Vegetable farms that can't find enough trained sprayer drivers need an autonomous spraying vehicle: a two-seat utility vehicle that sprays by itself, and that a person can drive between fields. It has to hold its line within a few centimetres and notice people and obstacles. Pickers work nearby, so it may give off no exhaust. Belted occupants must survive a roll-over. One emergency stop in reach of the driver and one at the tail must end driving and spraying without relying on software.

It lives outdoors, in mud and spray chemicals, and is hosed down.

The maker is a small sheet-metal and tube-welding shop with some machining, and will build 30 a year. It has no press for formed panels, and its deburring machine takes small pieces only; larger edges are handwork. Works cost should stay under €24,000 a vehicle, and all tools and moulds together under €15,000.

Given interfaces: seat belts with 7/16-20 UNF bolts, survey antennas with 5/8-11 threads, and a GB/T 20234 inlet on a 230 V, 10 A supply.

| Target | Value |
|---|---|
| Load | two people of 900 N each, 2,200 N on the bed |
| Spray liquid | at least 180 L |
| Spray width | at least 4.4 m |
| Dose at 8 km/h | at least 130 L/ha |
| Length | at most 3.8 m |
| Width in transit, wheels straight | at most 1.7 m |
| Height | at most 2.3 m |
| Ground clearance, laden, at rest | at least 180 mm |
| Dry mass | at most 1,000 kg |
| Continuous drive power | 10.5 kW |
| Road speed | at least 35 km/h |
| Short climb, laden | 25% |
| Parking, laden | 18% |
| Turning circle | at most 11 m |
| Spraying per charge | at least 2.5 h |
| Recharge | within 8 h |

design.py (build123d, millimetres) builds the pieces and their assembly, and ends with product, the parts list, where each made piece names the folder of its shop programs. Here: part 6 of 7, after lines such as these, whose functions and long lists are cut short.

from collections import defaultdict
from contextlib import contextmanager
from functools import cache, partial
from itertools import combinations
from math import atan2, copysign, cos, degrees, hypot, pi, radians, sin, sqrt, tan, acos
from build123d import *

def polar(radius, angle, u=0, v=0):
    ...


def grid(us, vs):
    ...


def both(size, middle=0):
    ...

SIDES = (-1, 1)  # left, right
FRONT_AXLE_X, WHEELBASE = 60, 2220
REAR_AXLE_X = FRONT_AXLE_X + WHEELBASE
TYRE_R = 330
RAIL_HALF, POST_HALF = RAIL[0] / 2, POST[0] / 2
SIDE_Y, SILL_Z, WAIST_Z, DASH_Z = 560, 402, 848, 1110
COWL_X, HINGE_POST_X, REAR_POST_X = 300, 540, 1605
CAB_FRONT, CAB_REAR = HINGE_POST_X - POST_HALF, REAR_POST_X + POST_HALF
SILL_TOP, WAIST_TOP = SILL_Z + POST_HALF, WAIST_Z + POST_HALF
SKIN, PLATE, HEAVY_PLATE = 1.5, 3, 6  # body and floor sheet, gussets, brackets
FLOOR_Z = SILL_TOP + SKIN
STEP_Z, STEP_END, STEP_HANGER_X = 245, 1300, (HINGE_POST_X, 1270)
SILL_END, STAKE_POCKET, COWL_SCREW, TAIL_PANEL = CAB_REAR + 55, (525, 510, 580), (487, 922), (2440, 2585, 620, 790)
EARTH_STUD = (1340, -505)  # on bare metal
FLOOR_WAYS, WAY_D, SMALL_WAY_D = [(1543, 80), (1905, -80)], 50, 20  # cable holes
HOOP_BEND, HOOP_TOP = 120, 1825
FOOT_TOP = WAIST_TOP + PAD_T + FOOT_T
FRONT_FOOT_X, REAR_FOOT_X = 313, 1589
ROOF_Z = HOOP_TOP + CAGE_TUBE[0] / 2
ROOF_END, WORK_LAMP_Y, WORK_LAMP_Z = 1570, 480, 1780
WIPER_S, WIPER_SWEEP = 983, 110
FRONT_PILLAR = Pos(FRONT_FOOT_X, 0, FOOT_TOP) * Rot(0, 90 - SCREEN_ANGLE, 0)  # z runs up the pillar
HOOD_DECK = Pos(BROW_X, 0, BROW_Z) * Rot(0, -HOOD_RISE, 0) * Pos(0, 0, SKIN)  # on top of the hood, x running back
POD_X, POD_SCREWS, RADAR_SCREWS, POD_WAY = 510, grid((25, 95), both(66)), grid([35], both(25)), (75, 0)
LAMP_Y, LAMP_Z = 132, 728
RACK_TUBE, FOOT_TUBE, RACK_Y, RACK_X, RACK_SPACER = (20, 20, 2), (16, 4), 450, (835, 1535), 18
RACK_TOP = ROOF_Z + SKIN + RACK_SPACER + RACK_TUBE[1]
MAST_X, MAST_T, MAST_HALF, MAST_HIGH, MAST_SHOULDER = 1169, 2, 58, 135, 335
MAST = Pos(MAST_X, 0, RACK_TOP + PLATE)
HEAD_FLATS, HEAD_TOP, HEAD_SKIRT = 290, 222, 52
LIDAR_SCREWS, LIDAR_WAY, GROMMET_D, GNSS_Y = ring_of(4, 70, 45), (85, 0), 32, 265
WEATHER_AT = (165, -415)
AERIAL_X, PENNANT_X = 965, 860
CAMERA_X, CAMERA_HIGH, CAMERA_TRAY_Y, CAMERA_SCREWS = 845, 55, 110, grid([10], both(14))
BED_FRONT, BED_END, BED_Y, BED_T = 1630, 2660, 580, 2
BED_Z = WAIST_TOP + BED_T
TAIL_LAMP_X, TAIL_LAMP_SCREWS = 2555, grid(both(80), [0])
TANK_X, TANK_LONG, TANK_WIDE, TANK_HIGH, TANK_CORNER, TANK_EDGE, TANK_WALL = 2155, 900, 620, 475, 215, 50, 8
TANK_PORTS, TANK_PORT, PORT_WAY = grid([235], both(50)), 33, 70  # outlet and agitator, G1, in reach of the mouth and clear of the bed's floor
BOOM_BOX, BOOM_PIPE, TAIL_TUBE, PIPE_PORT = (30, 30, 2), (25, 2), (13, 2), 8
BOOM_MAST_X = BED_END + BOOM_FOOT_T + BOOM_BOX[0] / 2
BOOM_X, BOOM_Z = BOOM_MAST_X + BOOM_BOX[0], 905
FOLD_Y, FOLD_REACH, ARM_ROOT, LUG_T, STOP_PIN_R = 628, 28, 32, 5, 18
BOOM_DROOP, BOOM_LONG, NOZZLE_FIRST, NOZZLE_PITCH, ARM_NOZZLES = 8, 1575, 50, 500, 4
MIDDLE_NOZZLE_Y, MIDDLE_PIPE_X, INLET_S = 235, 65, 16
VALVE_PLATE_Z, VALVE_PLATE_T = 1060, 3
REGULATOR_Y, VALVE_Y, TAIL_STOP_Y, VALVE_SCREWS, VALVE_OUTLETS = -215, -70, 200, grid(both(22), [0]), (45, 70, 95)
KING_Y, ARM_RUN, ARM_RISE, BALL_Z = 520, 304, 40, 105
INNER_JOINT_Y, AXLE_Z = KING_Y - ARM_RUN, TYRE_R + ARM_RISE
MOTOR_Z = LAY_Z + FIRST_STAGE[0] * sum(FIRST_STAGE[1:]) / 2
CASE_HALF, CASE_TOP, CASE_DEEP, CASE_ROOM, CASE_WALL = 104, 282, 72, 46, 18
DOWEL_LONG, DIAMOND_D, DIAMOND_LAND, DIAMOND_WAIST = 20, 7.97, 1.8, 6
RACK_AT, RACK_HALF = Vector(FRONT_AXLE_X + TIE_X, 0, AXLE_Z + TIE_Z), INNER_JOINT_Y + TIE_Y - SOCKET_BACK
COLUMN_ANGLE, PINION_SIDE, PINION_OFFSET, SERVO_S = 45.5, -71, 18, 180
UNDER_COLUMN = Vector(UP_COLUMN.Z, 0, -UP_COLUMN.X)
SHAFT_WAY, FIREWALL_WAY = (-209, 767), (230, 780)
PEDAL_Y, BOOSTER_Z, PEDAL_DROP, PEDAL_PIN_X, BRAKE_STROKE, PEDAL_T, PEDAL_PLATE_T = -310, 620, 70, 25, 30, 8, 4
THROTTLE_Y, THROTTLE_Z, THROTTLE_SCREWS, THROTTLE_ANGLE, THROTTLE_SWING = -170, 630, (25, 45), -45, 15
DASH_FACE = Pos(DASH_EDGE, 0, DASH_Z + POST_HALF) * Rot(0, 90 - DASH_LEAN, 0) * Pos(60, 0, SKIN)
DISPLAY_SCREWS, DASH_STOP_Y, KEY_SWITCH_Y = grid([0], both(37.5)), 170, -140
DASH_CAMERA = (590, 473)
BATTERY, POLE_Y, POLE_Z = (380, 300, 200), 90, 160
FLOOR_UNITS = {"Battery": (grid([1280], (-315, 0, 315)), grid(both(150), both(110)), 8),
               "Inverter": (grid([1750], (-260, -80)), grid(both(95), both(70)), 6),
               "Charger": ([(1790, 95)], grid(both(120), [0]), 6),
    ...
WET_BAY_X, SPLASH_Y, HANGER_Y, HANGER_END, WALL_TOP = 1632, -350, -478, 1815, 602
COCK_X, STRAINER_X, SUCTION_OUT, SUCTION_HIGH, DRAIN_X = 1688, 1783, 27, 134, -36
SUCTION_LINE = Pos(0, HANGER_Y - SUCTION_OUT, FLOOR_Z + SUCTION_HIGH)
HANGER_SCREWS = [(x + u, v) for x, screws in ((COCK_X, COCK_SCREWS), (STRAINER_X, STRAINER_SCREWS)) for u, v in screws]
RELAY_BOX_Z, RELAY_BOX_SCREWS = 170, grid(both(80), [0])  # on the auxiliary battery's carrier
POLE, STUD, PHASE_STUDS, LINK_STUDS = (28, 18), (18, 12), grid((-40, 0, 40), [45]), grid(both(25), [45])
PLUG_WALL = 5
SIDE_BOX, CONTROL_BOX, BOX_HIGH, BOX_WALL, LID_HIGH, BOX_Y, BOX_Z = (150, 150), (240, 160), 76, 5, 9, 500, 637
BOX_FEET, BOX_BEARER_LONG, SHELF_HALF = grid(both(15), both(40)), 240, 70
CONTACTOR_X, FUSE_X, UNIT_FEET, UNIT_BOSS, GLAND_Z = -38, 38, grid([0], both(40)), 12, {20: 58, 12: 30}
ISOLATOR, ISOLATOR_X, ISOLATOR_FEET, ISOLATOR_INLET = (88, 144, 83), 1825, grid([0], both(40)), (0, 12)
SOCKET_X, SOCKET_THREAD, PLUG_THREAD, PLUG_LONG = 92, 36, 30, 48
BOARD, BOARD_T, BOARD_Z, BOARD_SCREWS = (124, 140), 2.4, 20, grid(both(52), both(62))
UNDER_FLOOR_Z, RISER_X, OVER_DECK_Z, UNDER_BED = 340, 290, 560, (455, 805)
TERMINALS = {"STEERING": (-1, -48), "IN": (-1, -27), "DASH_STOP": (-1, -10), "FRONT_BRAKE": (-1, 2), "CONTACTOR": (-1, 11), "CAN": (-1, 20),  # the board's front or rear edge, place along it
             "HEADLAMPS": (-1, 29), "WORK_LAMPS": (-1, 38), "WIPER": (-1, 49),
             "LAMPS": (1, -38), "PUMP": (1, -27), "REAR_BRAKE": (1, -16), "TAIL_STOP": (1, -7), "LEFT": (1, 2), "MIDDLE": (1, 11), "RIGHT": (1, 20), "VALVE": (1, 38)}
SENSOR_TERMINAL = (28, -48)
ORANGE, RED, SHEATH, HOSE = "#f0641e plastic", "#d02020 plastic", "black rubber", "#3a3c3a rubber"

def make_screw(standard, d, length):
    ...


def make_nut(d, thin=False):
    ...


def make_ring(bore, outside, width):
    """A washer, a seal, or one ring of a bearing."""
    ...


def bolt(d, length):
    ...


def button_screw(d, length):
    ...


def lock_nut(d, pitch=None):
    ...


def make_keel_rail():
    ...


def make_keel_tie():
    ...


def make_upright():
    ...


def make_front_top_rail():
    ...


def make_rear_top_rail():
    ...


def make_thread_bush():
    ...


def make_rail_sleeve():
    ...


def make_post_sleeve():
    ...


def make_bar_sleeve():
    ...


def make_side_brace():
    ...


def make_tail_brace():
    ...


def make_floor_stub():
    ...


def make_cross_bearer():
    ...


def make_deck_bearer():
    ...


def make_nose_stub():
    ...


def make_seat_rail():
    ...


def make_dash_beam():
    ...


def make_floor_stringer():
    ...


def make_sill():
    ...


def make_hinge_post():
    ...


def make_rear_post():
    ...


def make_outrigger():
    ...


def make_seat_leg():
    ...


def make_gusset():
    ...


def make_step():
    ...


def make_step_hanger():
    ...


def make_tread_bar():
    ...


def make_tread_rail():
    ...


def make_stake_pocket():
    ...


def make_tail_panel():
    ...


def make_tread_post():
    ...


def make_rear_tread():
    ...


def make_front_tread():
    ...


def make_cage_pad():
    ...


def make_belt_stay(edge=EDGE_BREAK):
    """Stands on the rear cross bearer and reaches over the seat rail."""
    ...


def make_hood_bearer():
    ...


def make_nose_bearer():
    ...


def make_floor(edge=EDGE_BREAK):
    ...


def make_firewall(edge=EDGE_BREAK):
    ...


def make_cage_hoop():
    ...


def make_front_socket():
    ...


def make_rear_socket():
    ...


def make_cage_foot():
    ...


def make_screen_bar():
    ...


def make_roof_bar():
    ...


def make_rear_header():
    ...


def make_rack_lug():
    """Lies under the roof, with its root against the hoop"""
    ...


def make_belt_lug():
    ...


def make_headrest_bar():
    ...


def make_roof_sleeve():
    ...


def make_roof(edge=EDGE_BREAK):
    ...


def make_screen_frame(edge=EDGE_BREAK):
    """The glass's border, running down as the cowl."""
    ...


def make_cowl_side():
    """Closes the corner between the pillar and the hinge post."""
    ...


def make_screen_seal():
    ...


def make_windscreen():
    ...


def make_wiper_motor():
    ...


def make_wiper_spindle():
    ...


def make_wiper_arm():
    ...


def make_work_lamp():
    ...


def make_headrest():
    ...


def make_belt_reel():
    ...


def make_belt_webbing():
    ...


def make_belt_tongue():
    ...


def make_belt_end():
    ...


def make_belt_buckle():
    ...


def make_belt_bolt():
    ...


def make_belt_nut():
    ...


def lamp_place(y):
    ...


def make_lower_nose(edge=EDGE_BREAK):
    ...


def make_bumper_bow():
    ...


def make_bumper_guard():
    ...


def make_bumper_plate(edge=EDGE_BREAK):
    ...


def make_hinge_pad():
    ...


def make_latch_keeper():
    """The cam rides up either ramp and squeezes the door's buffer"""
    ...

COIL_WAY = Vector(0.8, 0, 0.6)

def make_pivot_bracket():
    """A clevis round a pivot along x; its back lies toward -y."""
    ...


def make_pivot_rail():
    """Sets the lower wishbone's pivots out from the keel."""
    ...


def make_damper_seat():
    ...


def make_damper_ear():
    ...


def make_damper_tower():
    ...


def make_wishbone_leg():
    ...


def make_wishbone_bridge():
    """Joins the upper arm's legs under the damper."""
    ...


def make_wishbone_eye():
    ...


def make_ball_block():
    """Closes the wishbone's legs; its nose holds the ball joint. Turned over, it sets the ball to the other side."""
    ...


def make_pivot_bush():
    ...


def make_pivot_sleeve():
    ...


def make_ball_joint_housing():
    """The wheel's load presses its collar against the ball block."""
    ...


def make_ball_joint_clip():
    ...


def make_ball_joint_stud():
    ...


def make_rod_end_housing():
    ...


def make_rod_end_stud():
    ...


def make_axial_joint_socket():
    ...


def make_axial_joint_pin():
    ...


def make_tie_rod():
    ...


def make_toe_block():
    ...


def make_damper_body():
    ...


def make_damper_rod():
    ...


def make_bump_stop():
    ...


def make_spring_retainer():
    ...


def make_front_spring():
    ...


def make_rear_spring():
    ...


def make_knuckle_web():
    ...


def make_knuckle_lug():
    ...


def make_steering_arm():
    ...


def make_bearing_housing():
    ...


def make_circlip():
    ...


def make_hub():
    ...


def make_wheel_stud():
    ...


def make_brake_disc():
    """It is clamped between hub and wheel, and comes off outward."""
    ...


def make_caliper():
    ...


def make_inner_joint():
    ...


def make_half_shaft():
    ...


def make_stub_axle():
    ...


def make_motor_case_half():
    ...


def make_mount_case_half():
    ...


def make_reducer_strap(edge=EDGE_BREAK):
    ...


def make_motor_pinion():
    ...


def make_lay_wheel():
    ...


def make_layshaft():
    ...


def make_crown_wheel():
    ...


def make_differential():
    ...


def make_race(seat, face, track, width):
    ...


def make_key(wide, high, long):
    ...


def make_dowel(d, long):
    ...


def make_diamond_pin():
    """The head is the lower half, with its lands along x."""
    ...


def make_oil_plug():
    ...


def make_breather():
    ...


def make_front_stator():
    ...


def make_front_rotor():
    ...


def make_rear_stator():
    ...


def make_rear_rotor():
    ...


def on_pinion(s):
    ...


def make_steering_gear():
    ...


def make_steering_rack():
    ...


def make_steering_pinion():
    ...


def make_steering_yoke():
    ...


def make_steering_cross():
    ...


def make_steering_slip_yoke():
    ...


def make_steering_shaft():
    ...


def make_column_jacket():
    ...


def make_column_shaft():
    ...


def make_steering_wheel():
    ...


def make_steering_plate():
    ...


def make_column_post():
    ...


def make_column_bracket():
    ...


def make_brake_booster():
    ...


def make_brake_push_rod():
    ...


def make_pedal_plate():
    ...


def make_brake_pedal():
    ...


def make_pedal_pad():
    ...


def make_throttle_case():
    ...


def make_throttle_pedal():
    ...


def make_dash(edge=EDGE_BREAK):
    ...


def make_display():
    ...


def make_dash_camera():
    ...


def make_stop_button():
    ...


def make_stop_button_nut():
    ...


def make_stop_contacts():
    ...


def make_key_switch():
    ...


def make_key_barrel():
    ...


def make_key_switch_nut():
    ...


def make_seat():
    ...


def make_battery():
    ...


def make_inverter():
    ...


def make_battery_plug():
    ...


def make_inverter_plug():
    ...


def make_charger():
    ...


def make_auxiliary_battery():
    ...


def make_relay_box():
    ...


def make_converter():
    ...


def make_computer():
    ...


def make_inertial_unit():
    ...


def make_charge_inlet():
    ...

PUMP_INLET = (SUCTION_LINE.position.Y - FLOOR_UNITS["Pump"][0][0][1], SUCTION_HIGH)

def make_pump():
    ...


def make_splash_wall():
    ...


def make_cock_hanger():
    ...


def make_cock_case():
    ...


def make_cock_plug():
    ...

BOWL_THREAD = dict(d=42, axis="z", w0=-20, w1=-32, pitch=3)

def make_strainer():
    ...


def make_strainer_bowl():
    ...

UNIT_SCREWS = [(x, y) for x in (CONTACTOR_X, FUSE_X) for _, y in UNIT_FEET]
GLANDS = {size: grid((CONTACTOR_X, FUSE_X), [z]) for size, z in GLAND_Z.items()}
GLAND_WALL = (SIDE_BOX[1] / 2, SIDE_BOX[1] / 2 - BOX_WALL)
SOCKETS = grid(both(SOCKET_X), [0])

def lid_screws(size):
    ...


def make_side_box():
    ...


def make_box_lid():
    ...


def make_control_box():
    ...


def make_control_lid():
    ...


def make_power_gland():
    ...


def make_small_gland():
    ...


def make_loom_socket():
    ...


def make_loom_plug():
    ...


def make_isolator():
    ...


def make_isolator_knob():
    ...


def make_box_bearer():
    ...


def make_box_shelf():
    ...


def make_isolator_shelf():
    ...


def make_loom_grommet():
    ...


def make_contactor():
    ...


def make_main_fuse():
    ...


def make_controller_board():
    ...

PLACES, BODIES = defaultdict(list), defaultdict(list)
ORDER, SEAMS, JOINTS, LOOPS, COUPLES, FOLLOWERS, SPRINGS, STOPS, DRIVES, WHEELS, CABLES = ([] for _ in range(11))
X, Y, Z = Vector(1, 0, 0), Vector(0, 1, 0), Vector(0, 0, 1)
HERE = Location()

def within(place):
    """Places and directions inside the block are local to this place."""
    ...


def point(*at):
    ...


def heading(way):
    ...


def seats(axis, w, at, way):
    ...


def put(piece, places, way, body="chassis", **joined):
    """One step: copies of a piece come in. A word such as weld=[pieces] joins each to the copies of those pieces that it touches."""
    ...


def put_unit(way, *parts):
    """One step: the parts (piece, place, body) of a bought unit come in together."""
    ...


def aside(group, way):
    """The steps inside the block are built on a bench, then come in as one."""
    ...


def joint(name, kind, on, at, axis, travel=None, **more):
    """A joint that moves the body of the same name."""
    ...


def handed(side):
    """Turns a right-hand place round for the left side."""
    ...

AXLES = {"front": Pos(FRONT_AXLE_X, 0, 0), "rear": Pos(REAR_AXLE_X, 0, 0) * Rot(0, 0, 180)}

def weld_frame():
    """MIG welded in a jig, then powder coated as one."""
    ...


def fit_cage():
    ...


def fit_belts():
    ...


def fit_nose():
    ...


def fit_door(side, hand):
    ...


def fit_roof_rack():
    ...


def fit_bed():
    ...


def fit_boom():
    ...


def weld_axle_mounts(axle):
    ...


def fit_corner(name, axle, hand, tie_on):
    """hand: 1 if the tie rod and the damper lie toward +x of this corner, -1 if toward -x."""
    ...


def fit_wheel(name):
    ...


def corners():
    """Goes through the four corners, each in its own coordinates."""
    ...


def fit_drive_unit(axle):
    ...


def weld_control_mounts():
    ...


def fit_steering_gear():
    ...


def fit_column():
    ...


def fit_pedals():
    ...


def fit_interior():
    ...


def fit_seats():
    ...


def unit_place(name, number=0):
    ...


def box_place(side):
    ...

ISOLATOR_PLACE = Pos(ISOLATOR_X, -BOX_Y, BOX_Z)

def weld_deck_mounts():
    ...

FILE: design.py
def fit_electrics():
    put("Loom grommet", seats("z", SILL_TOP, FLOOR_WAYS, 1), Z * 900)
    put("Loom grommet", seats("x", CAB_FRONT, [FIREWALL_WAY], -1), [X * 150, Z * 600])
    put(bolt(6, 12), seats("z", SILL_TOP, [EARTH_STUD], -1), Z * -80)
    put(lock_nut(6), Pos(*EARTH_STUD, FLOOR_Z), [Z * 160, Y * -300])
    for name, (spots, screws, d) in FLOOR_UNITS.items():
        for x, y in spots:
            put(name, Pos(x, y, FLOOR_Z), {"Battery": [X * -490, Y * 1300], "Charger": Y * 700, "Pump": [X * 260, Y * -400], "Inertial unit": [Z * 220, X * 140, Y * -900]}.get(name, Z * 100))
            put(bolt(d, 2 * d), seats("z", SILL_TOP, [(x + u, y + v) for u, v in screws], -1), Z * -110)
    put("Battery plug", [unit_place("Battery", k) * seat for k in range(3) for seat in seats("x", BATTERY[0] / 2, grid(both(POLE_Y), [POLE_Z]), 1)], [X * 40, Z * 80, X * 140, Z * 700])
    for way, studs in zip(SIDES, (LINK_STUDS, PHASE_STUDS)):
        put("Inverter plug", [unit_place("Inverter", k) * seat for k in range(2) for seat in seats("x", 110 * way, studs, way)], [X * (30 * way), Z * 200, X * 50, Y * -900])
    SEAMS.extend((f"{unit} plug-{k + 1}", [unit], "press", "chassis") for unit in ("Battery", "Inverter") for k in range(len(PLACES[f"{unit} plug"])))
    with within(unit_place("Auxiliary battery") * Pos(0, 0, RELAY_BOX_Z)):
        put("Relay box", HERE, Z * 300)
        put(bolt(6, 12), seats("z", 4, RELAY_BOX_SCREWS, 1), Z * 300)


def fit_boxes():
    with aside("fuse box", [Z * 2, Y * -300]), within(box_place(-1)):
        put("Side box", HERE, Z * 100)
        for piece, spots in zip(("Power gland", "Small gland"), GLANDS.values()):
            put(piece, seats("y", GLAND_WALL[0], spots, 1), Y * 30)
        put("Main fuse", Pos(FUSE_X, 0, UNIT_BOSS), Z * 100)
        put("Contactor", Pos(CONTACTOR_X, 0, UNIT_BOSS), Z * 100)
        put(button_screw(4, 16), seats("z", UNIT_BOSS + 9, UNIT_SCREWS, 1), Z * 100)
        put("Box lid", Pos(0, 0, BOX_HIGH), Z * 30)
        put(button_screw(4, 16), seats("z", BOX_HIGH + LID_HIGH, lid_screws(SIDE_BOX), 1), Z * 30)
    with aside("control box", [Z * 25, Y * 300]), within(box_place(1)):
        put("Control box", HERE, Z * 100)
        put("Loom socket", seats("z", 0, SOCKETS, 1), Z * -30)
        put("Controller board", Pos(0, 0, BOARD_Z), Z * 100)
        put(button_screw(4, 8), seats("z", BOARD_Z + BOARD_T, BOARD_SCREWS, 1), Z * 100)
        put("Control lid", Pos(0, 0, BOX_HIGH), Z * 30)
        put(button_screw(4, 16), seats("z", BOX_HIGH + LID_HIGH, lid_screws(CONTROL_BOX), 1), Z * 30)
    knob = ISOLATOR_PLACE * Pos(0, -ISOLATOR[1] / 2, ISOLATOR[2] / 2)
    parts = put_unit(Y * -300, ("Isolator", ISOLATOR_PLACE, "chassis"), ("Isolator knob", knob, "isolator"))
    joint("isolator", "hinge", "chassis", knob.position, Y, [0, 90], holds_by=parts)
    for place, feet in ((box_place(-1), BOX_FEET), (box_place(1), BOX_FEET), (ISOLATOR_PLACE, ISOLATOR_FEET)):
        put(bolt(6, 10), [place * seat for seat in seats("z", -PLATE, feet, -1)], Z * -15)
    put("Loom plug", [box_place(1) * seat for seat in seats("z", 0, SOCKETS, 1)], [Z * -20, Y * 200])


def fit_suction_side():
    with within(SUCTION_LINE):
        cock, strainer = Pos(COCK_X, 0, 0), Pos(STRAINER_X, 0, 0)
        parts = put_unit(Y * -300, ("Cock case", cock, "chassis"), ("Cock plug", cock, "tank cock"))
        put_unit(Y * -300, ("Strainer", strainer, "chassis"), ("Strainer bowl", strainer, "strainer bowl"))
        put(bolt(6, 12), seats("y", SUCTION_OUT + PLATE, HANGER_SCREWS, 1), [Y * 80, Z * 500])
        joint("tank cock", "hinge", "chassis", cock.position, -Y, [0, 180], holds_by=parts)
        joint("strainer bowl", "screw", "chassis", strainer.position - Z * 26, -Z, [0, 1500], pitch=BOWL_THREAD["pitch"], comes_out=True)


# ---------------------------------------------------------------- cables and hoses
def cable(d, finish, *corners):
    """A cable along these corners, which are rounded. A body's name among them holds for the corners after it."""
    body, path = "chassis", []
    for corner in corners:
        if isinstance(corner, str):
            body = corner
        else:
            path.append((body, Vector(corner)))
    runs = [b - a for (_, a), (_, b) in zip(path, path[1:])]
    wanted = [0, *[4 * d * tan(radians(a.get_angle(b)) / 2) for a, b in zip(runs, runs[1:])], 0]
    shares = [min(1, 0.97 * run.length / (a + b + 1e-9)) for run, a, b in zip(runs, wanted, wanted[1:])]
    backs = [0, *[back * min(pair) for back, pair in zip(wanted[1:], zip(shares, shares[1:]))], 0]
    ends = [(path[k + far], run.normalized(), backs[k + far] * (1 - 2 * far)) for k, run in enumerate(runs) for far in (0, 1)]
    CABLES.append({"d": d, "finish": finish, "through": [[on, point(*(at + way * back)), heading(way)] for (on, at), way, back in ends]})


def on_unit(name, x, y, z, number=0):
    return unit_place(name, number).position + (x, y, z)


def in_box(side, x, y, z):
    return box_place(side).position + (x, y, z)


def lead(at, way):
    """From a plug, straight out."""
    return [Vector(at), Vector(at) + way]


def loom(corners, k, pitch):
    """Lane k of a bundle that is four cables wide."""
    return [Vector(corner) + Vector(k // 4 - 1, k % 4 - 1.5, k // 4 - 1) * pitch for corner in corners]


def from_computer(port):
    return lead(on_unit("Computer", -115, 16 * (port % 8) - 56, 50 - 28 * (port // 8)), X * -60)


def from_fuse_box(way):
    return lead(on_unit("Auxiliary battery", -65, 10 * (way % 6) - 25, RELAY_BOX_Z + 14 + 16 * (way // 6)), X * -55)


def loom_pin(terminal, z):
    """Where a terminal's cores pass the socket at its end of the control box."""
    end, along = TERMINALS.get(terminal, (1, -54))
    return in_box(1, *polar(11, 90 + 90 * end - 3 * end * along, end * SOCKET_X), z)


def from_board(terminal):
    return lead(loom_pin(terminal, -PLUG_LONG), Z * -35)


def on_motor(axle, x, y, z):
    return (AXLES[axle] * Pos(x, CASE_DEEP + y, AXLE_Z + MOTOR_Z + z)).position

def wire_traction():
    def pole(number, sign, out):
        return lead(on_unit("Battery", BATTERY[0] / 2 + POLE[1] + PLUG_WALL, -POLE_Y * sign, POLE_Z, number), X * out)

    def link(number, sign, out):
        return lead(on_unit("Inverter", -plug, -25 * sign, 45, number), X * -out)

    plug, high, low = 110 + STUD[1] + PLUG_WALL, *GLAND_Z.values()
    inlet, outlet = (ISOLATOR_PLACE.position + spot for spot in ((*ISOLATOR_INLET, ISOLATOR[2] + 10), (0, ISOLATOR[1] / 2 + 20, high)))
    for number in (0, 1):
        cable(12, ORANGE, *pole(number, -1, 50), *pole(number + 1, 1, 50)[::-1])
    cable(12, RED, *pole(0, 1, 75), (1590, -460, 745), *lead(inlet, Z * 50)[::-1])
    cable(12, ORANGE, *lead(outlet, Y * 48), in_box(-1, FUSE_X, 140, high), in_box(-1, FUSE_X, 28, high))
    cable(12, ORANGE, in_box(-1, FUSE_X - 4, -24, high), in_box(-1, CONTACTOR_X + 4, -12, high))
    cable(12, ORANGE, in_box(-1, CONTACTOR_X, 16, high), in_box(-1, CONTACTOR_X, 170, high), (1570, -285, 600), *link(0, 1, 50)[::-1])
    cable(12, ORANGE, *pole(2, -1, 50), (1505, 300, 500), (1505, -55, 480), *link(1, -1, 50)[::-1])
    for sign in SIDES:
        cable(12, ORANGE, *link(0, sign, 48 + 8 * sign), *link(1, sign, 48 + 8 * sign)[::-1])
    for k in (-1, 0, 1):
        way_x, way_y = FLOOR_WAYS[1]
        cable(12, ORANGE, *lead(on_unit("Inverter", plug, 40 * k, 45), X * 50), (1950, 14 * k - 225, 645), (REAR_AXLE_X - 125, 14 * k - 225, 645), on_motor("rear", 40, 80 - 22 * k, 95))
        cable(9, ORANGE, on_unit("Inverter", plug, 40 * k, 45, 1), (way_x, way_y + 11 * k, FLOOR_Z + 45), (way_x, way_y + 11 * k, UNDER_FLOOR_Z), (RISER_X + 170, way_y + 11 * k, UNDER_FLOOR_Z),
              (RISER_X + 130, 170 + 11 * k, 400), (RISER_X + 40, 200 + 11 * k, 648), (FRONT_AXLE_X + 110, 200 + 11 * k, 648), on_motor("front", 40, 80 + 22 * k, 88))
    cable(5, "#9ac21e plastic", *lead(on_unit("Charge inlet", 50, 0, 40), X * 25), (EARTH_STUD[0] - 5, EARTH_STUD[1], FLOOR_Z + 4))  # protective earth
    cable(10, ORANGE, on_unit("Charge inlet", 50, 22, 110), (1525, -475, 535), (1525, 60, 535), *lead(on_unit("Charger", -140, -35, 55), X * -45)[::-1])
    cable(6, ORANGE, in_box(-1, FUSE_X, 33, low), in_box(-1, FUSE_X, 200, low), (1615, -200, 620), (1615, 40, 550), *lead(on_unit("Charger", -140, -55, 55), X * -35)[::-1])
    cable(6, ORANGE, *pole(2, -1, 35), *lead(on_unit("Charger", -140, 55, 55), X * -45)[::-1])
    cable(8, ORANGE, *lead(on_unit("Charger", 140, 40, 35), X * 35), *lead(on_unit("Converter", 45, 0, 35), X * 35)[::-1])
    cable(9, SHEATH, on_unit("Converter", 0, 8, 60), on_unit("Converter", 0, 0, 200), on_unit("Auxiliary battery", 65, 25, 200))
    cable(4, SHEATH, on_unit("Converter", -15, -24, 60), on_unit("Converter", -15, -24, 195), on_unit("Auxiliary battery", 65, 0, 195))  # its enable line
    cable(10, SHEATH, *lead(on_unit("Auxiliary battery", 92, -24, 125), X * 35), *lead(on_unit("Auxiliary battery", 65, -24, 200), X * 62)[::-1])


def wire_deck():
    level = BOARD_Z + 7
    for terminal, (end, along) in TERMINALS.items():
        cable(3, SHEATH, *lead(in_box(1, end * (BOARD[0] / 2 - 2), along, level), X * (10 * end)), *[loom_pin(terminal, z) for z in (level, 8)])
    cable(3, SHEATH, *lead(in_box(1, *SENSOR_TERMINAL, level) - Y * 5, Y * -12), in_box(1, SOCKET_X, -60, level + 10), *[loom_pin("SENSORS", z) for z in (level, 8)])
    cable(6, SHEATH, *from_fuse_box(5), *from_computer(15)[::-1])
    cable(7, SHEATH, *from_fuse_box(4), *from_board("IN")[::-1])
    cable(4, SHEATH, *from_fuse_box(11), *from_board("STEERING")[::-1])
    cable(4, SHEATH, *from_fuse_box(10), (1620, 330, 570), *from_board("PUMP")[::-1])
    cable(6, SHEATH, *from_fuse_box(6), (1630, -250, 625), (1790, -330, 625), (1800, -385, 620), on_unit("Pump", 0, 30, 92))
    cable(6, SHEATH, *lead(on_unit("Auxiliary battery", -92, -24, 125), X * -25), (1622, 150, 615), (1622, -260, 617), (1776, -336, 625), (1786, -385, 620), on_unit("Pump", -14, 30, 92))
    cable(5, SHEATH, *from_computer(14), *from_board("CAN")[::-1])
    cable(6, SHEATH, *from_board("CONTACTOR"), (1605, 400, 580), (1605, -250, 590), *[in_box(-1, CONTACTOR_X, y, GLAND_Z[12]) for y in (150, 20)])
    cable(5, SHEATH, *from_board("REAR_BRAKE"), (1930, 400, OVER_DECK_Z), (1930, 300, 690), (1930, -270, 690), on_motor("rear", 130, 219, 60), on_motor("rear", 55, 219, 25))
    cable(6, SHEATH, *lead(on_unit("Inverter", 110, -68, 45), X * 50), on_motor("rear", 130, 242, 0), on_motor("rear", 30, 242, 0))
    bus = [from_computer(13), lead(on_unit("Charger", -140, 20, 55), X * -25), *[lead(on_unit("Inverter", -110, 60, 55, number), X * -20) for number in (1, 0)],
           lead(on_unit("Inertial unit", 0, 0, 30), Z * 60), *[lead(on_unit("Battery", BATTERY[0] / 2, 0, 125, number), X * 25) for number in range(3)]]
    for a, b in zip(bus, bus[1:]):
        cable(5, SHEATH, *a, *b[::-1])


def wire_front():
    trunk = [(*FLOOR_WAYS[0], OVER_DECK_Z - 60), (*FLOOR_WAYS[0], UNDER_FLOOR_Z), (RISER_X, FLOOR_WAYS[0][1], UNDER_FLOOR_Z), (RISER_X + 80, 230, 480), (RISER_X + 80, 230, 560)]
    servo = RACK_AT + on_pinion(SERVO_S) + UNDER_COLUMN * 62 + Y * 150
    booster = Vector(CAB_FRONT - 50, PEDAL_Y + 52, BOOSTER_Z)
    pod, camera = HOOD_DECK * Pos(POD_X, 0, 0), Vector(*DASH_CAMERA, DASH_Z + POST_HALF + 7) + Y * 30
    lamps = [lead((lamp_place(y) * Pos(45, 0, -20)).position, X * 50) for y in both(LAMP_Y)]

    def into_cab(k):
        y, z = polar(10, 72 * k, *FIREWALL_WAY)
        return [(RISER_X + 80, y, z), (CAB_FRONT + 60, y, z)]

    def behind_dash(y, deep):
        return [(DASH_FACE * Pos(0, y, z)).position for z in (-deep - 30, -deep)]

    runs = [(6, from_computer(8), [*into_cab(0), (CAB_FRONT + 70, 0, 900), *behind_dash(0, 0)]),
            (8, from_fuse_box(0), lead(servo + Z * 12, Y * 60)[::-1]),
            (8, from_fuse_box(1), lead(booster - Z * 20, Y * 80)[::-1]),
            (5, from_computer(9), lead(servo - Z * 12, Y * 50)[::-1]),
            (6, [*lead(on_unit("Inverter", -110, 72, 60, 1), X * -20), (1615, 40, 500)], [on_motor("front", 260, 215, 0), on_motor("front", 110, 197, 0), on_motor("front", 30, 197, 0)]),
            (5, [*from_board("FRONT_BRAKE"), (1560, 400, OVER_DECK_Z)], [on_motor("front", 260, 190, 40), on_motor("front", 110, 169, 40), on_motor("front", 55, 169, 25)]),
            (6, [*from_board("HEADLAMPS"), (1580, 400, OVER_DECK_Z)], [(RISER_X, 200, 720), (-300, 200, 720), *lamps[1][::-1]]),
            (5, from_computer(10), [(RISER_X - 40, 0, 740), *[(pod * Pos(x, 0, z)).position for x, z in ((POD_WAY[0], -50), (POD_WAY[0], 22), (49, 22))]]),
            (5, [*from_board("DASH_STOP"), (1570, 400, OVER_DECK_Z)], [*into_cab(1), (CAB_FRONT + 55, DASH_STOP_Y, 900), *behind_dash(DASH_STOP_Y, 47)]),
            (5, from_computer(11), [*into_cab(2), *lead((CAB_FRONT + 30, THROTTLE_Y, THROTTLE_Z + 56), Z * 40)[::-1]]),
            (5, from_fuse_box(2), [*into_cab(3), (CAB_FRONT + 50, KEY_SWITCH_Y, 900), *behind_dash(KEY_SWITCH_Y, 45)]),
            (5, from_computer(12), [*into_cab(4), (camera.X, camera.Y + 45, 900), *lead(camera, Y * 45)[::-1]])]
    for k, (d, start, end) in enumerate(runs):
        cable(d, SHEATH, *start, *loom(trunk, k, 8.5), *end)
    cable(5, SHEATH, *lead(servo + X * 15, Y * 40), (430, 130, 560), *lead(booster + Z * 20, Y * 80)[::-1])
    cable(6, SHEATH, *lamps[1], *lamps[0][::-1])


def wire_roof():
    level, edge = ROOF_Z + 13, ROOF_END + 35
    trunk = [(1440, 405, level), (edge, 405, level), (edge, 405, 1590), (1628, 512, 1510), (1628, 512, 1030), (1560, 450, 910), (1560, 450, OVER_DECK_Z + 40)]

    def from_mast(*spots):
        return [*[(MAST * Pos(spot)).position for spot in spots], (MAST_X + spots[-1][0], spots[-1][1], level)]

    lamps = [lead((ROOF_END + 90, y, WORK_LAMP_Z - 30), Z * -30) for y in both(WORK_LAMP_Y)]
    wiper = FRONT_PILLAR * Pos(50, 150, WIPER_S - 30)
    runs = [(6, from_mast((49, 0, HEAD_TOP + 18), (*LIDAR_WAY, HEAD_TOP + 18), (*LIDAR_WAY, MAST_HIGH + 40), (25, 0, MAST_HIGH + 10))),
            *[(5, from_mast((0, side * (GNSS_Y - 23), MAST_HIGH + 7), (0, side * 30, MAST_HIGH + 15))) for side in SIDES],
            (5, [(MAST * Pos(WEATHER_AT[0] + 36, WEATHER_AT[1], 12)).position, (1420, WEATHER_AT[1], RACK_TOP + 14), (1420, -340, level), (1420, 330, level)]),
            (5, [*lead((CAMERA_X + 40, 0, RACK_TOP + CAMERA_HIGH + 25), X * 50), (CAMERA_X + 120, 40, level)]),
            (5, [*lead((AERIAL_X, RACK_Y - 12, RACK_TOP + 20), Y * -35), (AERIAL_X + 25, 390, level)])]
    for k, (d, start) in enumerate(runs):
        cable(d, SHEATH, *start, *loom(trunk, k, 7), *from_computer(k)[::-1])
    cable(5, SHEATH, wiper.position, (wiper * Pos(0, 350, 0)).position, (900, 515, HOOP_TOP - 33), (1440, 515, HOOP_TOP - 33), (1510, 515, 1580), *loom(trunk[3:], 6, 7), *from_board("WIPER")[::-1])
    cable(5, SHEATH, *lamps[1], *loom(trunk[3:], 7, 7), *from_board("WORK_LAMPS")[::-1])
    cable(5, SHEATH, *lamps[0], *[(ROOF_END + 8, y, ROOF_Z - 85) for y in both(360)], *lamps[1][::-1])


def wire_tail():
    y, z = UNDER_BED
    plate = Vector(BOOM_MAST_X + BOOM_BOX[0] / 2 + VALVE_PLATE_T, 0, VALVE_PLATE_Z)
    head = plate + (62, VALVE_Y, 50)
    cable(9, SHEATH, *from_board("VALVE"), (1900, y, OVER_DECK_Z), (1930, y, z), (2400, y, z), (2740, 90, z - 10), (2740, 90, 1110), head + (-30, 30, 0))
    cable(5, SHEATH, *from_board("TAIL_STOP"), (1900, y + 8, OVER_DECK_Z), (1930, y + 8, z), (2400, y + 8, z), (2678, TAIL_STOP_Y, z), (2678, TAIL_STOP_Y, 980), plate + (-32, TAIL_STOP_Y, -17))
    lamps = [lead((TAIL_LAMP_X, side * (BED_Y - 20), WAIST_Z - 38), Y * (-60 * side)) for side in SIDES]
    cable(5, SHEATH, *from_board("LAMPS"), (1900, y + 16, OVER_DECK_Z), (1930, y + 16, z), (TAIL_LAMP_X - 40, y + 16, z), *lamps[1][::-1])
    cable(5, SHEATH, *lamps[0], *[(2600, v, 720) for v in both(220)], *lamps[1][::-1])
    cable(5, SHEATH, *from_board("SENSORS"), (1900, y - 8, OVER_DECK_Z), (1930, y - 8, z), (2400, y - 8, z), (2740, 100, z - 10), (2740, 100, 1110),
          *[plate + (14, v, 85) for v in (100, REGULATOR_Y + 45)], plate + (14, REGULATOR_Y + 45, 22))
    coil = COIL_WAY * 46 + Z * 8
    middle = [Vector(BOOM_X + MIDDLE_PIPE_X, v, BOOM_Z) + coil for v in both(MIDDLE_NOZZLE_Y)]
    cable(5, ORANGE, *lead(head, X * 50), middle[0] + (0, -50, 70), middle[0] + (6, -50, 0), middle[1])
    for side, hand in zip(SIDES, ("left", "right")):
        arm = Pos(BOOM_X, side * FOLD_Y, BOOM_Z) * handed(side) * Pos(0, ARM_ROOT, 0) * Rot(-BOOM_DROOP, 0, 0)
        bows = [(coil.X * side, NOZZLE_FIRST + k * NOZZLE_PITCH / 2, coil.Z) if k % 2 == 0 else (-12 * side, NOZZLE_FIRST + k * NOZZLE_PITCH / 2, 20) for k in range(2 * ARM_NOZZLES - 1)]
        cable(9, ORANGE, *lead(head + Y * (15 * side), X * 50), (2800, side * 300, 990), (BOOM_X + 25, side * FOLD_Y, 955), f"{hand} boom", *[(arm * Pos(p)).position for p in bows])
        outlet = plate + (32, VALVE_Y + VALVE_OUTLETS[1 + side], -24)
        cable(18, HOSE, *lead(outlet, Z * -70), (2785, side * 150, 975), (2760, side * 300, 990), f"{hand} boom", *[(arm * Pos(0, INLET_S, h)).position for h in (105, 34)])
    cable(18, HOSE, *lead(plate + (32, 0, -24), Z * -22), *lead((BOOM_X + MIDDLE_PIPE_X, 0, BOOM_Z + 34), Z * 22)[::-1])
    cable(18, HOSE, plate + (32, REGULATOR_Y + 62, 0), plate + (32, VALVE_Y - 39, 0))
    ports = [Vector(TANK_X + u, v, BED_Z + TANK_WALL - 38) for u, v in TANK_PORTS]
    feed, back = ([plate + (32, REGULATOR_Y + v, -36), plate + (32, REGULATOR_Y + v, -70), (2740, REGULATOR_Y + v, 940)] for v in both(32))
    cock, strainer = (SUCTION_LINE.position + X * x for x in (COCK_X, STRAINER_X))
    cable(25, HOSE, *lead(ports[0], Z * -105), (COCK_X, ports[0].Y, 735), (COCK_X, SPLASH_Y - 18, 735), (COCK_X, SPLASH_Y - 18, cock.Z), cock + Y * 48)
    cable(25, HOSE, cock + X * 30, strainer - X * 30)
    cable(25, HOSE, strainer + X * 30, on_unit("Pump", 60, *PUMP_INLET))
    cable(25, HOSE, *lead(cock + (DRAIN_X, 0, -30), Z * -200))  # the drain, over a can
    cable(18, HOSE, *lead(on_unit("Pump", 85, 0, 123), Z * 150), (1960, -y, z), (2400, -y, z), (2740, REGULATOR_Y - 32, z - 20), *feed[::-1])
    cable(18, HOSE, *back, (2740, REGULATOR_Y + 32, 720), (2660, ports[1].Y, 720), *lead(ports[1], Z * -120)[::-1])


def pipe_brakes():
    cylinder = Vector(CAB_FRONT - 150, PEDAL_Y, BOOSTER_Z - 21)
    hoses = []
    for name, axle, hand in corners():
        on_knuckle = [point(hand * x, KING_Y + y, TYRE_R + z) for x, y, z in ((101, 100, 46), (101, 100, 108), (80, -10, 130))]
        hoses.append((axle, [f"{name} knuckle", *on_knuckle, "chassis", point(hand * 170, 340, 610), point(hand * 212, 250, 520)]))
    for k, (axle, hose) in enumerate(hoses):
        x, y, _ = hose[-1]
        cable(6, SHEATH, *hose, (x, y, UNDER_FLOOR_Z), (RISER_X + 130, y, UNDER_FLOOR_Z) if axle == "rear" else (RISER_X, y, UNDER_FLOOR_Z - 20), *lead(cylinder + X * (12 * k - 18), Z * -150)[::-1])


def plug_tube_ends():
    for plug, seat, x, y, z, way in (("Post plug", "Sill", CAB_FRONT, SIDE_Y, SILL_Z, -1), ("Post plug", "Sill", SILL_END, SIDE_Y, SILL_Z, 1),
                                     ("Post plug", "Bed side", BED_END, BED_Y, WAIST_Z, 1), ("Step plug", "Step", CAB_FRONT, SIDE_Y, STEP_Z, -1)):
        put(plug, [Pos(x, v, z) * handed(way) for v in both(y)], X * (30 * way), press=[seat])
    for side in SIDES:
        put("Post plug", Pos(HINGE_POST_X, side * SIDE_Y, DASH_Z + POST_HALF) * Rot(0, -90, 0), [Z * 15, X * 250, Y * (400 * side)], press=["Hinge post"])


def build_vehicle():
    weld_frame()
    for axle, place in AXLES.items():
        with within(place):
            weld_axle_mounts(axle)
    weld_control_mounts()
    weld_deck_mounts()
    for side in SIDES:
        put("Cowl side", Pos(FRONT_FOOT_X, side * SIDE_Y, FOOT_TOP), Y * (300 * side), weld=["Hinge post", "Outrigger"])
    fit_steering_gear()
    for axle, place in AXLES.items():
        with within(place * Pos(0, 0, AXLE_Z)):
            fit_drive_unit(axle)
    fit_seats()
    fit_suction_side()
    fit_electrics()
    fit_boxes()
    for name, axle, hand in corners():
        fit_corner(name, axle, hand, "rack" if axle == "front" else "chassis")
    fit_column()
    fit_pedals()
    fit_interior()
    fit_cage()
    fit_belts()
    fit_nose()
    for side, hand in zip(SIDES, ("left", "right")):
        fit_door(side, hand)
    fit_bed()
    fit_boom()
    fit_roof_rack()
    plug_tube_ends()
    for name, _, _ in corners():
        fit_wheel(name)
    wire_traction()
    wire_deck()
    wire_front()
    wire_roof()
    wire_tail()
    pipe_brakes()


if __name__ == "__main__":
    build_vehicle()
    assembly = Compound(children=[
        *[place * make_keel_rail() for place in PLACES["Keel rail"]],  # Keel rail
        *[place * make_keel_tie() for place in PLACES["Keel tie"]],  # Keel tie
        *[place * make_upright() for place in PLACES["Upright"]],  # Upright
        *[place * make_floor_stub() for place in PLACES["Floor stub"]],  # Floor stub
        *[place * make_cross_bearer() for place in PLACES["Cross bearer"]],  # Cross bearer
        *[place * make_deck_bearer() for place in PLACES["Deck bearer"]],  # Deck bearer
        *[place * make_sill() for place in PLACES["Sill"]],  # Sill
        *[place * make_hinge_post() for place in PLACES["Hinge post"]],  # Hinge post
        *[place * make_rear_post() for place in PLACES["Rear post"]],  # Rear post
        *[place * make_outrigger() for place in PLACES["Outrigger"]],  # Outrigger
        *[place * make_gusset() for place in PLACES["Gusset"]],  # Gusset
        *[place * make_side_brace() for place in PLACES["Side brace"]],  # Side brace
        *[place * make_step_hanger() for place in PLACES["Step hanger"]],  # Step hanger
        *[place * make_step() for place in PLACES["Step"]],  # Step
        *[place * make_tread_rail() for place in PLACES["Tread rail"]],  # Tread rail
        *[place * make_stake_pocket() for place in PLACES["Stake pocket"]],  # Stake pocket
        *[place * make_rear_tread() for place in PLACES["Rear tread"]],  # Rear tread
        *[place * make_front_tread() for place in PLACES["Front tread"]],  # Front tread
        *[place * make_tread_bar() for place in PLACES["Tread bar"]],  # Tread bar
        *[place * make_tread_post() for place in PLACES["Tread post"]],  # Tread post
        *[place * make_hinge_pad() for place in PLACES["Hinge pad"]],  # Hinge pad
        *[place * make_floor_stringer() for place in PLACES["Floor stringer"]],  # Floor stringer
        *[place * make_floor() for place in PLACES["Floor"]],  # Floor
        *[place * make_seat_leg() for place in PLACES["Seat leg"]],  # Seat leg
        *[place * make_seat_rail() for place in PLACES["Seat rail"]],  # Seat rail
        *[place * make_belt_stay() for place in PLACES["Belt stay"]],  # Belt stay
        *[place * make_front_top_rail() for place in PLACES["Front top rail"]],  # Front top rail
        *[place * make_rear_top_rail() for place in PLACES["Rear top rail"]],  # Rear top rail
        *[place * make_rail_sleeve() for place in PLACES["Rail sleeve"]],  # Rail sleeve
        *[place * make_post_sleeve() for place in PLACES["Post sleeve"]],  # Post sleeve
        *[place * make_tail_brace() for place in PLACES["Tail brace"]],  # Tail brace
        *[place * make_tail_panel() for place in PLACES["Tail panel"]],  # Tail panel
        *[place * make_firewall() for place in PLACES["Firewall"]],  # Firewall
        *[place * make_dash_beam() for place in PLACES["Dash beam"]],  # Dash beam
        *[place * make_thread_bush() for place in PLACES["Thread bush"]],  # Thread bush
        *[place * make_cage_pad() for place in PLACES["Cage pad"]],  # Cage pad
        *[place * make_hood_bearer() for place in PLACES["Hood bearer"]],  # Hood bearer
        *[place * make_nose_stub() for place in PLACES["Nose stub"]],  # Nose stub
        *[place * make_nose_bearer() for place in PLACES["Nose bearer"]],  # Nose bearer
        *[place * make_pivot_rail() for place in PLACES["Pivot rail"]],  # Pivot rail
        *[place * make_pivot_bracket() for place in PLACES["Pivot bracket"]],  # Pivot bracket
        *[place * make_damper_tower() for place in PLACES["Damper tower"]],  # Damper tower
        *[place * make_reducer_strap() for place in PLACES["Reducer strap"]],  # Reducer strap
        *[place * make_steering_plate() for place in PLACES["Steering plate"]],  # Steering plate
        *[place * make_column_post() for place in PLACES["Column post"]],  # Column post
        *[place * make_column_bracket() for place in PLACES["Column bracket"]],  # Column bracket
        *[place * make_pedal_plate() for place in PLACES["Pedal plate"]],  # Pedal plate
        *[place * make_toe_block() for place in PLACES["Toe block"]],  # Toe block
        *[place * make_splash_wall() for place in PLACES["Splash wall"]],  # Splash wall
        *[place * make_cock_hanger() for place in PLACES["Cock hanger"]],  # Cock hanger
        *[place * make_box_bearer() for place in PLACES["Box bearer"]],  # Box bearer
        *[place * make_box_shelf() for place in PLACES["Box shelf"]],  # Box shelf
        *[place * make_isolator_shelf() for place in PLACES["Isolator shelf"]],  # Isolator shelf
        *[place * make_cowl_side() for place in PLACES["Cowl side"]],  # Cowl side
        *[place * make_steering_gear() for place in PLACES["Steering gear"]],  # Steering gear
        *[place * make_steering_rack() for place in PLACES["Steering rack"]],  # Steering rack
        *[place * make_steering_pinion() for place in PLACES["Steering pinion"]],  # Steering pinion
        *[place * make_screw("ISO4017", 10, 25) for place in PLACES["Bolt M10x25"]],  # Bolt M10x25
        *[place * make_motor_case_half() for place in PLACES["Motor case half"]],  # Motor case half
        *[place * make_dowel(8, DOWEL_LONG) for place in PLACES["Case dowel"]],  # Case dowel
        *[place * make_diamond_pin() for place in PLACES["Diamond pin"]],  # Diamond pin
        *[place * make_front_stator() for place in PLACES["Front stator"]],  # Front stator
        *[place * make_front_rotor() for place in PLACES["Front rotor"]],  # Front rotor
        *[place * make_key(6, 6, 32) for place in PLACES["Key 6x6x32"]],  # Key 6x6x32
        *[place * make_motor_pinion() for place in PLACES["Motor pinion"]],  # Motor pinion
        *[place * make_ring(6.4, 25, 1.5) for place in PLACES["Pinion washer"]],  # Pinion washer
        *[place * make_screw("ISO4762", 6, 16) for place in PLACES["Cap screw M6x16"]],  # Cap screw M6x16
        *[place * make_screw("ISO4762", 8, 25) for place in PLACES["Cap screw M8x25"]],  # Cap screw M8x25
        *[place * make_layshaft() for place in PLACES["Layshaft"]],  # Layshaft
        *[place * make_key(8, 7, 45) for place in PLACES["Key 8x7x45"]],  # Key 8x7x45
        *[place * make_lay_wheel() for place in PLACES["Lay wheel"]],  # Lay wheel
        *[place * make_ring(25, 33, 2) for place in PLACES["Lay spacer"]],  # Lay spacer
        *[place * make_ring(25, 33.6, 15) for place in PLACES["Lay bearing inner ring"]],  # Lay bearing inner ring
        *[place * make_ring(33.7, 52, 15) for place in PLACES["Lay bearing outer ring"]],  # Lay bearing outer ring
        *[place * make_differential() for place in PLACES["Differential"]],  # Differential
        *[place * make_crown_wheel() for place in PLACES["Crown wheel"]],  # Crown wheel
        *[place * make_screw("ISO4762", 8, 45) for place in PLACES["Cap screw M8x45"]],  # Cap screw M8x45
        *[place * make_race(40, 50, 56, 15) for place in PLACES["Output bearing inner ring"]],  # Output bearing inner ring
        *[place * make_race(68, 50.1, 56.1, 15) for place in PLACES["Output bearing outer ring"]],  # Output bearing outer ring
        *[place * make_mount_case_half() for place in PLACES["Mount case half"]],  # Mount case half
        *[place * make_screw("ISO4762", 8, 60) for place in PLACES["Cap screw M8x60"]],  # Cap screw M8x60
        *[place * make_ring(30, 47, 7) for place in PLACES["Output seal"]],  # Output seal
        *[place * make_oil_plug() for place in PLACES["Oil plug"]],  # Oil plug
        *[place * make_breather() for place in PLACES["Breather"]],  # Breather
        *[place * make_screw("ISO4017", 10, 20) for place in PLACES["Bolt M10x20"]],  # Bolt M10x20
        *[place * make_rear_stator() for place in PLACES["Rear stator"]],  # Rear stator
        *[place * make_rear_rotor() for place in PLACES["Rear rotor"]],  # Rear rotor
        *[place * make_belt_buckle() for place in PLACES["Belt buckle"]],  # Belt buckle
        *[place * make_belt_bolt() for place in PLACES["Belt bolt"]],  # Belt bolt
        *[place * make_belt_nut() for place in PLACES["Belt nut"]],  # Belt nut
        *[place * make_seat() for place in PLACES["Seat"]],  # Seat
        *[place * make_screw("ISO4017", 8, 55) for place in PLACES["Bolt M8x55"]],  # Bolt M8x55
        *[place * make_cock_case() for place in PLACES["Cock case"]],  # Cock case
        *[place * make_cock_plug() for place in PLACES["Cock plug"]],  # Cock plug
        *[place * make_strainer() for place in PLACES["Strainer"]],  # Strainer
        *[place * make_strainer_bowl() for place in PLACES["Strainer bowl"]],  # Strainer bowl
        *[place * make_screw("ISO4017", 6, 12) for place in PLACES["Bolt M6x12"]],  # Bolt M6x12
        *[place * make_loom_grommet() for place in PLACES["Loom grommet"]],  # Loom grommet
        *[place * make_nut(6) for place in PLACES["Lock nut M6"]],  # Lock nut M6
        *[place * make_battery() for place in PLACES["Battery"]],  # Battery
        *[place * make_screw("ISO4017", 8, 16) for place in PLACES["Bolt M8x16"]],  # Bolt M8x16
        *[place * make_inverter() for place in PLACES["Inverter"]],  # Inverter
        *[place * make_charger() for place in PLACES["Charger"]],  # Charger
        *[place * make_auxiliary_battery() for place in PLACES["Auxiliary battery"]],  # Auxiliary battery
        *[place * make_converter() for place in PLACES["Converter"]],  # Converter
        *[place * make_computer() for place in PLACES["Computer"]],  # Computer
        *[place * make_inertial_unit() for place in PLACES["Inertial unit"]],  # Inertial unit
        *[place * make_charge_inlet() for place in PLACES["Charge inlet"]],  # Charge inlet
        *[place * make_pump() for place in PLACES["Pump"]],  # Pump
        *[place * make_battery_plug() for place in PLACES["Battery plug"]],  # Battery plug
        *[place * make_inverter_plug() for place in PLACES["Inverter plug"]],  # Inverter plug
        *[place * make_relay_box() for place in PLACES["Relay box"]],  # Relay box
        *[place * make_side_box() for place in PLACES["Side box"]],  # Side box
        *[place * make_power_gland() for place in PLACES["Power gland"]],  # Power gland
        *[place * make_small_gland() for place in PLACES["Small gland"]],  # Small gland
        *[place * make_main_fuse() for place in PLACES["Main fuse"]],  # Main fuse
        *[place * make_contactor() for place in PLACES["Contactor"]],  # Contactor
        *[place * make_screw("ISO7380", 4, 16) for place in PLACES["Button screw M4x16"]],  # Button screw M4x16
        *[place * make_box_lid() for place in PLACES["Box lid"]],  # Box lid
        *[place * make_control_box() for place in PLACES["Control box"]],  # Control box
        *[place * make_loom_socket() for place in PLACES["Loom socket"]],  # Loom socket
        *[place * make_controller_board() for place in PLACES["Controller board"]],  # Controller board
        *[place * make_screw("ISO7380", 4, 8) for place in PLACES["Button screw M4x8"]],  # Button screw M4x8
        *[place * make_control_lid() for place in PLACES["Control lid"]],  # Control lid
        *[place * make_isolator() for place in PLACES["Isolator"]],  # Isolator
        *[place * make_isolator_knob() for place in PLACES["Isolator knob"]],  # Isolator knob
        *[place * make_screw("ISO4017", 6, 10) for place in PLACES["Bolt M6x10"]],  # Bolt M6x10
        *[place * make_loom_plug() for place in PLACES["Loom plug"]],  # Loom plug
        *[place * make_inner_joint() for place in PLACES["Inner joint"]],  # Inner joint
        *[place * make_half_shaft() for place in PLACES["Half shaft"]],  # Half shaft
        *[place * make_stub_axle() for place in PLACES["Stub axle"]],  # Stub axle
        *[place * make_knuckle_web() for place in PLACES["Knuckle web"]],  # Knuckle web
        *[place * make_bearing_housing() for place in PLACES["Bearing housing"]],  # Bearing housing
        *[place * make_knuckle_lug() for place in PLACES["Knuckle lug"]],  # Knuckle lug
        *[place * make_steering_arm() for place in PLACES["Steering arm"]],  # Steering arm
        *[place * make_race(35, 48, 54, 40) for place in PLACES["Hub bearing inner ring"]],  # Hub bearing inner ring
        *[place * make_race(62, 48.1, 54.1, 40) for place in PLACES["Hub bearing outer ring"]],  # Hub bearing outer ring
        *[place * make_circlip() for place in PLACES["Circlip"]],  # Circlip
        *[place * make_hub() for place in PLACES["Hub"]],  # Hub
        *[place * make_wheel_stud() for place in PLACES["Wheel stud"]],  # Wheel stud
        *[place * make_brake_disc() for place in PLACES["Brake disc"]],  # Brake disc
        *[place * make_screw("ISO10642", 6, 16) for place in PLACES["Disc screw"]],  # Disc screw
        *[place * make_caliper() for place in PLACES["Caliper"]],  # Caliper
        *[place * make_tie_rod() for place in PLACES["Tie rod"]],  # Tie rod
        *[place * make_axial_joint_socket() for place in PLACES["Axial joint socket"]],  # Axial joint socket
        *[place * make_axial_joint_pin() for place in PLACES["Axial joint pin"]],  # Axial joint pin
        *[place * make_nut(16, True) for place in PLACES["Jam nut M16x1.5"]],  # Jam nut M16x1.5
        *[place * make_rod_end_housing() for place in PLACES["Rod end housing"]],  # Rod end housing
        *[place * make_rod_end_stud() for place in PLACES["Rod end stud"]],  # Rod end stud
        *[place * make_nut(12) for place in PLACES["Lock nut M12"]],  # Lock nut M12
        *[place * make_ring(17, 30, 3) for place in PLACES["Washer M16"]],  # Washer M16
        *[place * make_nut(16) for place in PLACES["Lock nut M16x1.5"]],  # Lock nut M16x1.5
        *[place * make_ball_block() for place in PLACES["Ball block"]],  # Ball block
        *[place * make_wishbone_leg() for place in PLACES["Wishbone leg"]],  # Wishbone leg
        *[place * make_wishbone_eye() for place in PLACES["Wishbone eye"]],  # Wishbone eye
        *[place * make_pivot_bush() for place in PLACES["Pivot bush"]],  # Pivot bush
        *[place * make_pivot_sleeve() for place in PLACES["Pivot sleeve"]],  # Pivot sleeve
        *[place * make_ball_joint_housing() for place in PLACES["Ball joint housing"]],  # Ball joint housing
        *[place * make_ball_joint_stud() for place in PLACES["Ball joint stud"]],  # Ball joint stud
        *[place * make_ball_joint_clip() for place in PLACES["Ball joint clip"]],  # Ball joint clip
        *[place * make_screw("ISO4017", 12, 80) for place in PLACES["Bolt M12x80"]],  # Bolt M12x80

        *[place * make_wishbone_bridge() for place in PLACES["Wishbone bridge"]],  # Wishbone bridge
        *[place * make_damper_seat() for place in PLACES["Damper seat"]],  # Damper seat
        *[place * make_damper_ear() for place in PLACES["Damper ear"]],  # Damper ear
        *[place * make_damper_body() for place in PLACES["Damper body"]],  # Damper body
        *[place * make_damper_rod() for place in PLACES["Damper rod"]],  # Damper rod
        *[place * make_bump_stop() for place in PLACES["Bump stop"]],  # Bump stop
        *[place * make_front_spring() for place in PLACES["Front spring"]],  # Front spring
        *[place * make_spring_retainer() for place in PLACES["Spring retainer"]],  # Spring retainer
        *[place * make_rear_spring() for place in PLACES["Rear spring"]],  # Rear spring
        *[place * make_steering_yoke() for place in PLACES["Steering yoke"]],  # Steering yoke
        *[place * make_steering_cross() for place in PLACES["Steering cross"]],  # Steering cross
        *[place * make_steering_slip_yoke() for place in PLACES["Steering slip yoke"]],  # Steering slip yoke
        *[place * make_steering_shaft() for place in PLACES["Steering shaft"]],  # Steering shaft
        *[place * make_column_jacket() for place in PLACES["Column jacket"]],  # Column jacket
        *[place * make_column_shaft() for place in PLACES["Column shaft"]],  # Column shaft
        *[place * make_screw("ISO4017", 8, 25) for place in PLACES["Bolt M8x25"]],  # Bolt M8x25
        *[place * make_steering_wheel() for place in PLACES["Steering wheel"]],  # Steering wheel
        *[place * make_screw("ISO4762", 6, 25) for place in PLACES["Cap screw M6x25"]],  # Cap screw M6x25
        *[place * make_brake_booster() for place in PLACES["Brake booster"]],  # Brake booster
        *[place * make_brake_push_rod() for place in PLACES["Brake push rod"]],  # Brake push rod
        *[place * make_brake_pedal() for place in PLACES["Brake pedal"]],  # Brake pedal
        *[place * make_pedal_pad() for place in PLACES["Pedal pad"]],  # Pedal pad
        *[place * make_screw("ISO4017", 8, 30) for place in PLACES["Bolt M8x30"]],  # Bolt M8x30
        *[place * make_nut(8) for place in PLACES["Lock nut M8"]],  # Lock nut M8
        *[place * make_throttle_case() for place in PLACES["Throttle case"]],  # Throttle case
        *[place * make_throttle_pedal() for place in PLACES["Throttle pedal"]],  # Throttle pedal
        *[place * make_dash() for place in PLACES["Dash"]],  # Dash
        *[place * make_screw("ISO7380", 6, 10) for place in PLACES["Button screw M6x10"]],  # Button screw M6x10
        *[place * make_dash_camera() for place in PLACES["Dash camera"]],  # Dash camera
        *[place * make_screw("ISO7380", 6, 12) for place in PLACES["Button screw M6x12"]],  # Button screw M6x12
        *[place * make_display() for place in PLACES["Display"]],  # Display
        *[place * make_screw("ISO7380", 4, 10) for place in PLACES["Button screw M4x10"]],  # Button screw M4x10
        *[place * make_stop_button() for place in PLACES["Stop button"]],  # Stop button
        *[place * make_stop_button_nut() for place in PLACES["Stop button nut"]],  # Stop button nut
        *[place * make_stop_contacts() for place in PLACES["Stop contacts"]],  # Stop contacts
        *[place * make_key_switch() for place in PLACES["Key switch"]],  # Key switch
        *[place * make_key_barrel() for place in PLACES["Key barrel"]],  # Key barrel
        *[place * make_key_switch_nut() for place in PLACES["Key switch nut"]],  # Key switch nut
        *[place * make_cage_hoop() for place in PLACES["Cage hoop"]],  # Cage hoop
        *[place * make_screen_bar() for place in PLACES["Screen bar"]],  # Screen bar
        *[place * make_roof_bar() for place in PLACES["Roof bar"]],  # Roof bar
        *[place * make_rear_header() for place in PLACES["Rear header"]],  # Rear header
        *[place * make_front_socket() for place in PLACES["Front socket"]],  # Front socket
        *[place * make_rear_socket() for place in PLACES["Rear socket"]],  # Rear socket
        *[place * make_cage_foot() for place in PLACES["Cage foot"]],  # Cage foot
        *[place * make_headrest_bar() for place in PLACES["Headrest bar"]],  # Headrest bar
        *[place * make_bar_sleeve() for place in PLACES["Bar sleeve"]],  # Bar sleeve
        *[place * make_latch_keeper() for place in PLACES["Latch keeper"]],  # Latch keeper
        *[place * make_belt_lug() for place in PLACES["Belt lug"]],  # Belt lug
        *[place * make_rack_lug() for place in PLACES["Rack lug"]],  # Rack lug
        *[place * make_roof_sleeve() for place in PLACES["Roof sleeve"]],  # Roof sleeve
        *[place * make_roof() for place in PLACES["Roof"]],  # Roof
        *[place * make_screen_frame() for place in PLACES["Screen frame"]],  # Screen frame
        *[place * make_screw("ISO4017", 12, 25) for place in PLACES["Bolt M12x25"]],  # Bolt M12x25
        *[place * make_screen_seal() for place in PLACES["Screen seal"]],  # Screen seal
        *[place * make_windscreen() for place in PLACES["Windscreen"]],  # Windscreen
        *[place * make_wiper_motor() for place in PLACES["Wiper motor"]],  # Wiper motor
        *[place * make_wiper_spindle() for place in PLACES["Wiper spindle"]],  # Wiper spindle
        *[place * make_wiper_arm() for place in PLACES["Wiper arm"]],  # Wiper arm
        *[place * make_work_lamp() for place in PLACES["Work lamp"]],  # Work lamp
        *[place * make_screw("ISO4017", 8, 12) for place in PLACES["Bolt M8x12"]],  # Bolt M8x12
        *[place * make_headrest() for place in PLACES["Headrest"]],  # Headrest
        *[place * make_belt_reel() for place in PLACES["Belt reel"]],  # Belt reel
        *[place * make_belt_webbing() for place in PLACES["Belt webbing"]],  # Belt webbing
        *[place * make_belt_tongue() for place in PLACES["Belt tongue"]],  # Belt tongue
        *[place * make_belt_end() for place in PLACES["Belt end"]],  # Belt end
        *[place * make_lower_nose() for place in PLACES["Lower nose"]],  # Lower nose
        *[place * make_bumper_bow() for place in PLACES["Bumper bow"]],  # Bumper bow
        *[place * make_bumper_guard() for place in PLACES["Bumper guard"]],  # Bumper guard
        *[place * make_bumper_plate() for place in PLACES["Bumper plate"]],  # Bumper plate
